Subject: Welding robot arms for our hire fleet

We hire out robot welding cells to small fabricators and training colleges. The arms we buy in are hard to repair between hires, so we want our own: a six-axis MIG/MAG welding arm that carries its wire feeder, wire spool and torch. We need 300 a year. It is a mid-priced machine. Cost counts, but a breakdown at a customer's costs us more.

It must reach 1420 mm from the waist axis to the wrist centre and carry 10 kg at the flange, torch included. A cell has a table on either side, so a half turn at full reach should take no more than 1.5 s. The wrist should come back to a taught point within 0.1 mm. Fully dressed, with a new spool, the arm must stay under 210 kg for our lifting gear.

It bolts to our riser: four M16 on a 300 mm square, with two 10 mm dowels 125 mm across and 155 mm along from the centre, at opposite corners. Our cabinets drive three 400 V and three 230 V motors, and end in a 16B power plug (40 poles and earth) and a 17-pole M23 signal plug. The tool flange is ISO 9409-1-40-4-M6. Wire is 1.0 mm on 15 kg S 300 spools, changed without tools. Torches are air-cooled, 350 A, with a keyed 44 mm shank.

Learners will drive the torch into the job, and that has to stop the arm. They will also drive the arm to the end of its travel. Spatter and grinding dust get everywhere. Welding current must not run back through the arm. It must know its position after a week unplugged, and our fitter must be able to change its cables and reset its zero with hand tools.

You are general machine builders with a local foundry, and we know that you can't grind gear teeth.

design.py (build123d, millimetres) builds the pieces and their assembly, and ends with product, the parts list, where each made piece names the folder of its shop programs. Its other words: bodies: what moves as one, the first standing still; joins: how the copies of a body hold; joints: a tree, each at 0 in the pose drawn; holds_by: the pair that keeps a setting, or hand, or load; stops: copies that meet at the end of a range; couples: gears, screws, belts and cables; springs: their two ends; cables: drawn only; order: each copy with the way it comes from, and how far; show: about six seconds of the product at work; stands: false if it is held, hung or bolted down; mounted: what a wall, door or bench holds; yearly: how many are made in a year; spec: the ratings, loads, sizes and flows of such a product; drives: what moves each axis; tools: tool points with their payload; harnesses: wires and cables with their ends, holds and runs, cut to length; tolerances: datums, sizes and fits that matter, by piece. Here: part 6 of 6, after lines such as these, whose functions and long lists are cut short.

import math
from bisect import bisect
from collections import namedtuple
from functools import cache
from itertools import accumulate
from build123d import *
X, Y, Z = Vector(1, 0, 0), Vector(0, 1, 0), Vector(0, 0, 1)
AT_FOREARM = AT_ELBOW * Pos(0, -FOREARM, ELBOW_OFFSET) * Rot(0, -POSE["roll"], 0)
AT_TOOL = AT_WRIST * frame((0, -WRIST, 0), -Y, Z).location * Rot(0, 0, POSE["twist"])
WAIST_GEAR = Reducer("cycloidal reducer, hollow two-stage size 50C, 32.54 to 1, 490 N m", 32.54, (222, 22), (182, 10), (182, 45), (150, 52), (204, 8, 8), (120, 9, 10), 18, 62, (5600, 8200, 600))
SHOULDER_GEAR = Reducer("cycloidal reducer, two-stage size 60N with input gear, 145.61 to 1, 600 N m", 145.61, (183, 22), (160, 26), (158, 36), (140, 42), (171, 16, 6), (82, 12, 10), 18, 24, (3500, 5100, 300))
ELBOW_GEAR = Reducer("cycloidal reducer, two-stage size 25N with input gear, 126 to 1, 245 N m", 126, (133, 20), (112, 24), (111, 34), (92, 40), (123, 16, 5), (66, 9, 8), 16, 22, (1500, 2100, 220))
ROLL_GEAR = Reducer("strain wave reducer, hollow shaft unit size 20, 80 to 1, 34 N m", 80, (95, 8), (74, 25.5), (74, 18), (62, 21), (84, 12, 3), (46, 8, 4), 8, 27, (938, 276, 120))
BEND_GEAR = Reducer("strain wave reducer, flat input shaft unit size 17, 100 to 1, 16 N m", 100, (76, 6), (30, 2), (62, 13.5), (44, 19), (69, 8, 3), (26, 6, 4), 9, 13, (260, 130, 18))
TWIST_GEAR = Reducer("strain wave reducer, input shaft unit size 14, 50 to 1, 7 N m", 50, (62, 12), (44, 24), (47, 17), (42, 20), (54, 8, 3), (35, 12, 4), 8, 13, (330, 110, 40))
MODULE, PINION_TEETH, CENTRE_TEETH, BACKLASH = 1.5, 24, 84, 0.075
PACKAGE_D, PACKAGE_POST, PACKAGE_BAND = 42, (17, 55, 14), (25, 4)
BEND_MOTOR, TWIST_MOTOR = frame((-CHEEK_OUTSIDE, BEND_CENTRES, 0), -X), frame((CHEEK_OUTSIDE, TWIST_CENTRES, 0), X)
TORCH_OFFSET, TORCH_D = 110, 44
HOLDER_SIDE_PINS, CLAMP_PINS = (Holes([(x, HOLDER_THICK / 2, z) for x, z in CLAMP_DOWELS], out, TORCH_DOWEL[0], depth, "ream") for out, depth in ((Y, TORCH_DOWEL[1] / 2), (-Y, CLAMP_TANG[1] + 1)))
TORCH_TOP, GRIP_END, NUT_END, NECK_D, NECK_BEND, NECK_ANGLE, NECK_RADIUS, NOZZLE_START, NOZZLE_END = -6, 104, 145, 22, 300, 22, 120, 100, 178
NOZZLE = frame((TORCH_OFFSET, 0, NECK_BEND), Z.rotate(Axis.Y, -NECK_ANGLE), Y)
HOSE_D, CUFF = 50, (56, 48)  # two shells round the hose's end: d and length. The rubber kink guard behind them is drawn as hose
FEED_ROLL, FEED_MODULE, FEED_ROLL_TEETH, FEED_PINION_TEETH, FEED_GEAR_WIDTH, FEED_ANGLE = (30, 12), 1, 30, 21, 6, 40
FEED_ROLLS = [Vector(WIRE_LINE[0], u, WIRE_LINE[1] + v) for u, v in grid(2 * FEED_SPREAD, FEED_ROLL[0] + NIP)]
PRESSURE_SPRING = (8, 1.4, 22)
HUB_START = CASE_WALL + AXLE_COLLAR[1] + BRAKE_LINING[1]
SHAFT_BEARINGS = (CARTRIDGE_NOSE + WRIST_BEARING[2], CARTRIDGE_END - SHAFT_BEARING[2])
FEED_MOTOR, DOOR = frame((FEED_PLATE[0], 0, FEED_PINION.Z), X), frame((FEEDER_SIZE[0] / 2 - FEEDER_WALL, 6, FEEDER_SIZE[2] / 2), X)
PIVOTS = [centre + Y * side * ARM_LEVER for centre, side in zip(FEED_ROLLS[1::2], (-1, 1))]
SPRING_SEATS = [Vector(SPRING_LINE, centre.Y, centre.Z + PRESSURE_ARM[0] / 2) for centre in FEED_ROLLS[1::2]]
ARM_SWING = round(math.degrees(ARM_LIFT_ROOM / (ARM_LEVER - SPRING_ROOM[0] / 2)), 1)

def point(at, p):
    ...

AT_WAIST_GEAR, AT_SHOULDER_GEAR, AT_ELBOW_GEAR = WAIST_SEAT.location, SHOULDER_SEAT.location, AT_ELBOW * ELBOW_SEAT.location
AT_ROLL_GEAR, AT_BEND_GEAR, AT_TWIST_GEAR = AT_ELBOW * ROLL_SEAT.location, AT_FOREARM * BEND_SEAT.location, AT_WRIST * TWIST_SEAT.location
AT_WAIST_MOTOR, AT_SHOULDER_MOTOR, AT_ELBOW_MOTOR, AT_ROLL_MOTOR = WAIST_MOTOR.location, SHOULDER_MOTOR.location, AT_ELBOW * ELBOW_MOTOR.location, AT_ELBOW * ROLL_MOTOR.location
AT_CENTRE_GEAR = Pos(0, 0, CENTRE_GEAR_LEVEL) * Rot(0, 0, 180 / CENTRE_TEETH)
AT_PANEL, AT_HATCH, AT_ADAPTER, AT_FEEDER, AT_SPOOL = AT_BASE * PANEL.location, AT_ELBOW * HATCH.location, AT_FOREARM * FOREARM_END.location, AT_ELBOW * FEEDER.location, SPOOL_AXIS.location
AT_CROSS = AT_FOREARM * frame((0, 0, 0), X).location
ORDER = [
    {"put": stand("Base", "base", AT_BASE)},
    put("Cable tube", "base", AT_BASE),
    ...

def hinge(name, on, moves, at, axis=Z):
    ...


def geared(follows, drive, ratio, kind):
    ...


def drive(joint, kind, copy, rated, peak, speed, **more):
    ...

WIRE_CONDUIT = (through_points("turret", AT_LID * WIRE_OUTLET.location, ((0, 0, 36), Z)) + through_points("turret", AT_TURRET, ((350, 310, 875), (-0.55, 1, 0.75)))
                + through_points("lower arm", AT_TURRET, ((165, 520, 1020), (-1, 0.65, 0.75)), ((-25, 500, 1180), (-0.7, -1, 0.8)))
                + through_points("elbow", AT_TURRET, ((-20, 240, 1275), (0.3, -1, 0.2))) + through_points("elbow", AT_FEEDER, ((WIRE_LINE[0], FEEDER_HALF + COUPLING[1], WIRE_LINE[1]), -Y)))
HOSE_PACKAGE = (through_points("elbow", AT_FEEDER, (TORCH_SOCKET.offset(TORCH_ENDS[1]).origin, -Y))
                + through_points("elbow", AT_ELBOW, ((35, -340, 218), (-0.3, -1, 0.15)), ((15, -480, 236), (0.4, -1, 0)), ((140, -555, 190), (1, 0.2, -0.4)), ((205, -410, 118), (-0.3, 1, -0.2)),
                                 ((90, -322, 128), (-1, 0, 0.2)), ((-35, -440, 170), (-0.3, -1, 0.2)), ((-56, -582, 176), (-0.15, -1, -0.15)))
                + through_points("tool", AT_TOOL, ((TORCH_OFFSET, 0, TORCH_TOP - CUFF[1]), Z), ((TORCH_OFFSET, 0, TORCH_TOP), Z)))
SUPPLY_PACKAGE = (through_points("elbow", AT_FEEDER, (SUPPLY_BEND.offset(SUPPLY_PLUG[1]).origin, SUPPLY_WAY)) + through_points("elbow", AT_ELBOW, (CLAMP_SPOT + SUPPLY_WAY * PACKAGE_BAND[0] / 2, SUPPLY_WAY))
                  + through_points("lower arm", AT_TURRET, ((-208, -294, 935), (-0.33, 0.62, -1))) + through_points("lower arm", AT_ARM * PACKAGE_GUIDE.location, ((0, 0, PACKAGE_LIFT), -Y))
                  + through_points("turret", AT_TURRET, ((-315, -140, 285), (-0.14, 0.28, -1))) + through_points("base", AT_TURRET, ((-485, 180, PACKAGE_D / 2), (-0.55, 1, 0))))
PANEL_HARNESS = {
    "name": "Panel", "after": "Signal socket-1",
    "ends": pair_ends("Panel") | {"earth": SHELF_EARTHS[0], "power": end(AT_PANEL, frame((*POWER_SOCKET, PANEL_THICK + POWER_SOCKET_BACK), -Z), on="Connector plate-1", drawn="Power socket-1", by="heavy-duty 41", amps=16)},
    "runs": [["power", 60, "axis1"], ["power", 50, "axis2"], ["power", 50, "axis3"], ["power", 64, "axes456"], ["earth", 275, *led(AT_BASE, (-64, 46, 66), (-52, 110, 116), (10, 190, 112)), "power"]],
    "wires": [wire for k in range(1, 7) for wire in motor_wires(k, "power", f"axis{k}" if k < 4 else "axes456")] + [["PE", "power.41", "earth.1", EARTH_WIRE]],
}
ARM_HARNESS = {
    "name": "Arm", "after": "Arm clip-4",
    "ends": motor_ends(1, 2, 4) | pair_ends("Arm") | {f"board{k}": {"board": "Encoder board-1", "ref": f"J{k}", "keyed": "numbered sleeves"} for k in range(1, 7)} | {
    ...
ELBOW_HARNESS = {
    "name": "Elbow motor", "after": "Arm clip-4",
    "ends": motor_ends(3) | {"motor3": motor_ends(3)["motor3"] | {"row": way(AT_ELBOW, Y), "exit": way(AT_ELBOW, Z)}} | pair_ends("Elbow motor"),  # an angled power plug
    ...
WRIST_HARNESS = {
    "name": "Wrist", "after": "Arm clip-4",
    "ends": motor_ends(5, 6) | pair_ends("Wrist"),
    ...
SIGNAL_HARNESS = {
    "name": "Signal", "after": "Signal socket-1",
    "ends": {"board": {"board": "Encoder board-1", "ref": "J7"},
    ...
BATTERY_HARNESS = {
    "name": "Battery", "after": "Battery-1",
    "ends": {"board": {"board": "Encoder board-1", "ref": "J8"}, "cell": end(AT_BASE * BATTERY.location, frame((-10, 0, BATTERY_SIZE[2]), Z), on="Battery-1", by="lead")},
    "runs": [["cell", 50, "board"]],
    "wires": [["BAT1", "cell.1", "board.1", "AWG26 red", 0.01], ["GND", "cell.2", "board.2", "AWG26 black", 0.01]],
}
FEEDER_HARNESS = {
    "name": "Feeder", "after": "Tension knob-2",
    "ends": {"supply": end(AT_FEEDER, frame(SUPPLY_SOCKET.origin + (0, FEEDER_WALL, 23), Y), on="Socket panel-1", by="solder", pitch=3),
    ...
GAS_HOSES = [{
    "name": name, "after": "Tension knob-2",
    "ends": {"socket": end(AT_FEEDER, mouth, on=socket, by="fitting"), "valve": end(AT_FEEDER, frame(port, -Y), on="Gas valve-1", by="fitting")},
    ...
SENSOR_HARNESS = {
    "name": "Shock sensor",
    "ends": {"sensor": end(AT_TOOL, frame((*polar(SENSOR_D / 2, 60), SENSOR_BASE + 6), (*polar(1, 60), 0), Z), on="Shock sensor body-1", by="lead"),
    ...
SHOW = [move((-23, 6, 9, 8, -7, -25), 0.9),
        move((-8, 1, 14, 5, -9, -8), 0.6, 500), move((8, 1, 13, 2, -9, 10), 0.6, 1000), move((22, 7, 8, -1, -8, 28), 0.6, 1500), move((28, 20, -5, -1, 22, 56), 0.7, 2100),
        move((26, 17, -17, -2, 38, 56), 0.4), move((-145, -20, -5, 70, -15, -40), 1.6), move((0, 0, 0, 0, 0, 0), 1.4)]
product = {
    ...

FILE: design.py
    # Each pair of dowel holes between holder and clamp is spotted, drilled and reamed in one set-up, and gauged
    "tolerances": {name: {"features": [{"at": list(p), "d": pins.d, "size": "H7", "position": 0.02} for p in pins.at]} for name, pins in (("Torch holder", HOLDER_SIDE_PINS), ("Torch clamp", CLAMP_PINS))},
    "joints": [
        # The ranges are the controller's. Buffers stand just beyond those of waist, shoulder and elbow, and are not listed as stops
        hinge("waist", "base", "turret", AT_WAIST_GEAR, -Z), hinge("shoulder", "turret", "lower arm", AT_SHOULDER_GEAR, -Z), hinge("elbow", "lower arm", "elbow", AT_ELBOW_GEAR, -Z),
        hinge("roll", "elbow", "forearm", AT_ROLL_GEAR), hinge("bend", "forearm", "wrist", AT_CROSS), hinge("twist", "wrist", "tool", AT_TWIST_GEAR),
        hinge("waist sun", "turret", "waist sun", AT_CENTRE_GEAR), hinge("waist rotor", "turret", "waist rotor", AT_WAIST_MOTOR, -Z),
        hinge("shoulder rotor", "turret", "shoulder rotor", AT_SHOULDER_MOTOR, -Z), hinge("elbow rotor", "elbow", "elbow rotor", AT_ELBOW_MOTOR, -Z),
        hinge("roll input", "elbow", "roll input", AT_ROLL_GEAR), hinge("roll rotor", "elbow", "roll rotor", AT_ROLL_MOTOR),
        hinge("bend input", "forearm", "bend input", AT_BEND_GEAR), hinge("bend rotor", "forearm", "bend rotor", AT_FOREARM * BEND_MOTOR.location, -Z),
        # The bevel shaft runs in the forearm's cartridge, on the bend axis; its turn is counted from the wrist body
        hinge("twist input", "wrist", "twist input", AT_TWIST_GEAR), hinge("bevel shaft", "wrist", "bevel shaft", AT_CROSS * Pos(0, 0, SHAFT_BEARINGS[0])),
        hinge("twist rotor", "forearm", "twist rotor", AT_FOREARM * TWIST_MOTOR.location),
        hinge("wire feed", "elbow", "feed pinion", AT_FEEDER * FEED_MOTOR.location),
        *[hinge(f"pressure arm {k + 1}", "elbow", f"pressure arm {k + 1}", AT_FEEDER * Pos(PIVOTS[k]), X * side) | {"range": [0, ARM_SWING]} for k, side in enumerate((1, -1))],
        *[hinge(f"feed roll {k + 1}", on, f"feed roll {k + 1}", AT_FEEDER * Pos(FEED_ROLLS[k]), X) for k, on in enumerate(("elbow", "pressure arm 1", "elbow", "pressure arm 2"))],
        hinge("spool", "turret", "spool", AT_SPOOL * Pos(0, 0, HUB_START)) | {"holds_by": ["Brake lining-1", "Spool hub-1"]},  # the welding wire turns it
    ],
    "stops": [stop for k in (1, 2) for stop in ({"joint": f"pressure arm {k}", "at": 0, "between": [f"Feed roll-{2 * k}", "Welding wire-1"]},
                                                {"joint": f"pressure arm {k}", "at": ARM_SWING, "between": [f"Pressure arm-{k}", "Feed plate-1"]})],
    "springs": [{"copy": f"Pressure spring-{k}", "from": ["elbow", point(AT_FEEDER, p + Z * PRESSURE_SPRING[2])], "to": [f"pressure arm {k}", point(AT_FEEDER, p)]} for k, p in enumerate(SPRING_SEATS, 1)],
    "couples": [
        geared("waist sun", "waist", -WAIST_GEAR.ratio, "Waist"),
        {"follows": "waist rotor", "drive": "waist sun", "ratio": -CENTRE_TEETH / PINION_TEETH, "between": ["Waist pinion-1", "Centre gear-1"]},
        geared("shoulder rotor", "shoulder", SHOULDER_GEAR.ratio, "Shoulder"),
        geared("elbow rotor", "elbow", -ELBOW_GEAR.ratio, "Elbow"),
        geared("roll input", "roll", -ROLL_GEAR.ratio, "Roll"),
        {"follows": "roll rotor", "drive": "roll input", "between": ["Roll motor pulley-1", "Roll pulley-1"], "belt": "Roll belt-1"},
        geared("bend input", "bend", -BEND_GEAR.ratio, "Bend"),
        {"follows": "bend rotor", "drive": "bend input", "between": ["Wrist pulley-1", "Plain pulley-2"], "belt": "Bend belt-1"},
        geared("twist input", "twist", -TWIST_GEAR.ratio, "Twist"),
        {"follows": "bevel shaft", "drive": "twist input", "ratio": -1, "between": ["Mitre gear-1", "Mitre gear-2"]},
        {"follows": "twist rotor", "drive": "bevel shaft", "between": ["Wrist pulley-2", "Plain pulley-1"], "belt": "Twist belt-1"},  # this rotor also turns one to one with the bend
        *[{"follows": f"feed roll {k}", "drive": "wire feed", "ratio": -FEED_PINION_TEETH / FEED_ROLL_TEETH, "between": [f"Feed roll-{k}", "Feed pinion-1"]} for k in (1, 3)],
        *[{"follows": f"feed roll {k + 1}", "drive": f"feed roll {k}", "ratio": -1, "between": [f"Feed roll-{k + 1}", f"Feed roll-{k}"]} for k in (1, 3)],
    ],
    "drives": [
        drive("waist", "Main", 1, 435, 1225, 200), drive("shoulder", "Main", 2, 555, 1500, 180), drive("elbow", "Elbow", 1, 240, 612, 210),
        drive("roll", "Roll", 1, 34, 74, 330), drive("bend", "Wrist", 1, 16, 37, 310), drive("twist", "Wrist", 2, 7, 23, 520, **{"with": "bend"}),
        {"joint": "wire feed", "by": ["Feed motor-1", "Feed pinion-1"], "rated": 2, "peak": 4, "speed": 1800, "brake": False},
    ],
    # Load diagram: 10 kg with its centre up to 50 mm before the flange and 60 mm off its axis, 6 kg up to 120 and 100 mm. Sensor, holder and torch (2.5 kg) count toward it.
    "tools": [{"on": "Tool flange-1", "at": point(AT_TOOL, (0, 0, 0)), "payload_kg": 10}],
    # Rails, all from the cabinet, whose two-channel stop circuit takes the drives' enable and the brake supply away:
    #   six drive channels, each U V W PE at the power socket, six pins a motor: axes 1 and 2 at 400 V 3.2 A (9.6 peak), axis 3 at 400 V 1.8 A (5.4 peak),
    #   axis 4 at 230 V 1.6 A (4.8 peak), axes 5 and 6 at 230 V 0.9 A (2.7 peak); panel, arm, elbow motor and wrist harness take them to the motors
    #   24 V for the brakes, one relay output an axis, 0.8 / 0.8 / 0.5 / 0.3 / 0.25 / 0.25 A, in the same plugs
    #   5 V 0.6 A and six RS-485 pairs for the encoders: signal socket, encoder board, one cable an axis, its screen earthed at the board and led on to the cabinet; the 3.6 V battery keeps the turn counts
    #   42 V 3 A for the feed motor, 24 V for gas valve and shock sensor, welding current and gas: from the welding source by the supply package;
    #   in the feeder the current bar, the two gas hoses and the sensor's pair lead on to the torch socket, and the sensor's contact lies in the stop circuit
    #   earth: from the socket to the shelf, and from there a wire each to base and lower arm; turret, elbow housing and forearm through their motors' bare flanges. The cabinet fuses every rail.
    "harnesses": [PANEL_HARNESS, ARM_HARNESS, ELBOW_HARNESS, WRIST_HARNESS, SIGNAL_HARNESS, BATTERY_HARNESS, FEEDER_HARNESS, *GAS_HOSES, SENSOR_HARNESS],
    # Wire conduit, torch hose and supply package come ready made with the welding set. The package is clamped beside the feeder, slides through a guide on the lower arm,
    # and goes on over the floor with slack for elbow and waist. Between their ends, that clamp and that guide all three hang free of the links named
    # The hose takes wire, gas, welding current and the shock sensor's pair to the torch; these cores are not listed
    # The ranges are the bare arm's. With the torch hose on, the cell keeps roll within 150 and twist within 180 degrees each way.
    "cables": [{"d": 8, "finish": "#4a4a48 plastic", "through": WIRE_CONDUIT}, {"d": HOSE_D, "finish": "black rubber", "through": HOSE_PACKAGE}, {"d": PACKAGE_D, "finish": "black rubber", "through": SUPPLY_PACKAGE}],
    "order": ORDER,
    "show": SHOW,
    "stands": False,
    "mounted": ["Base-1"],
    "spec": {"grams": 180000,
             "flows": [{"of": "argon", "bar": 0.1, "in": point(AT_TOOL, (TORCH_OFFSET, 0, TORCH_TOP + 10)), "out": point(AT_TOOL * NOZZLE.location, (7, 0, NOZZLE_END - 20)), "bore": 2}]},
}
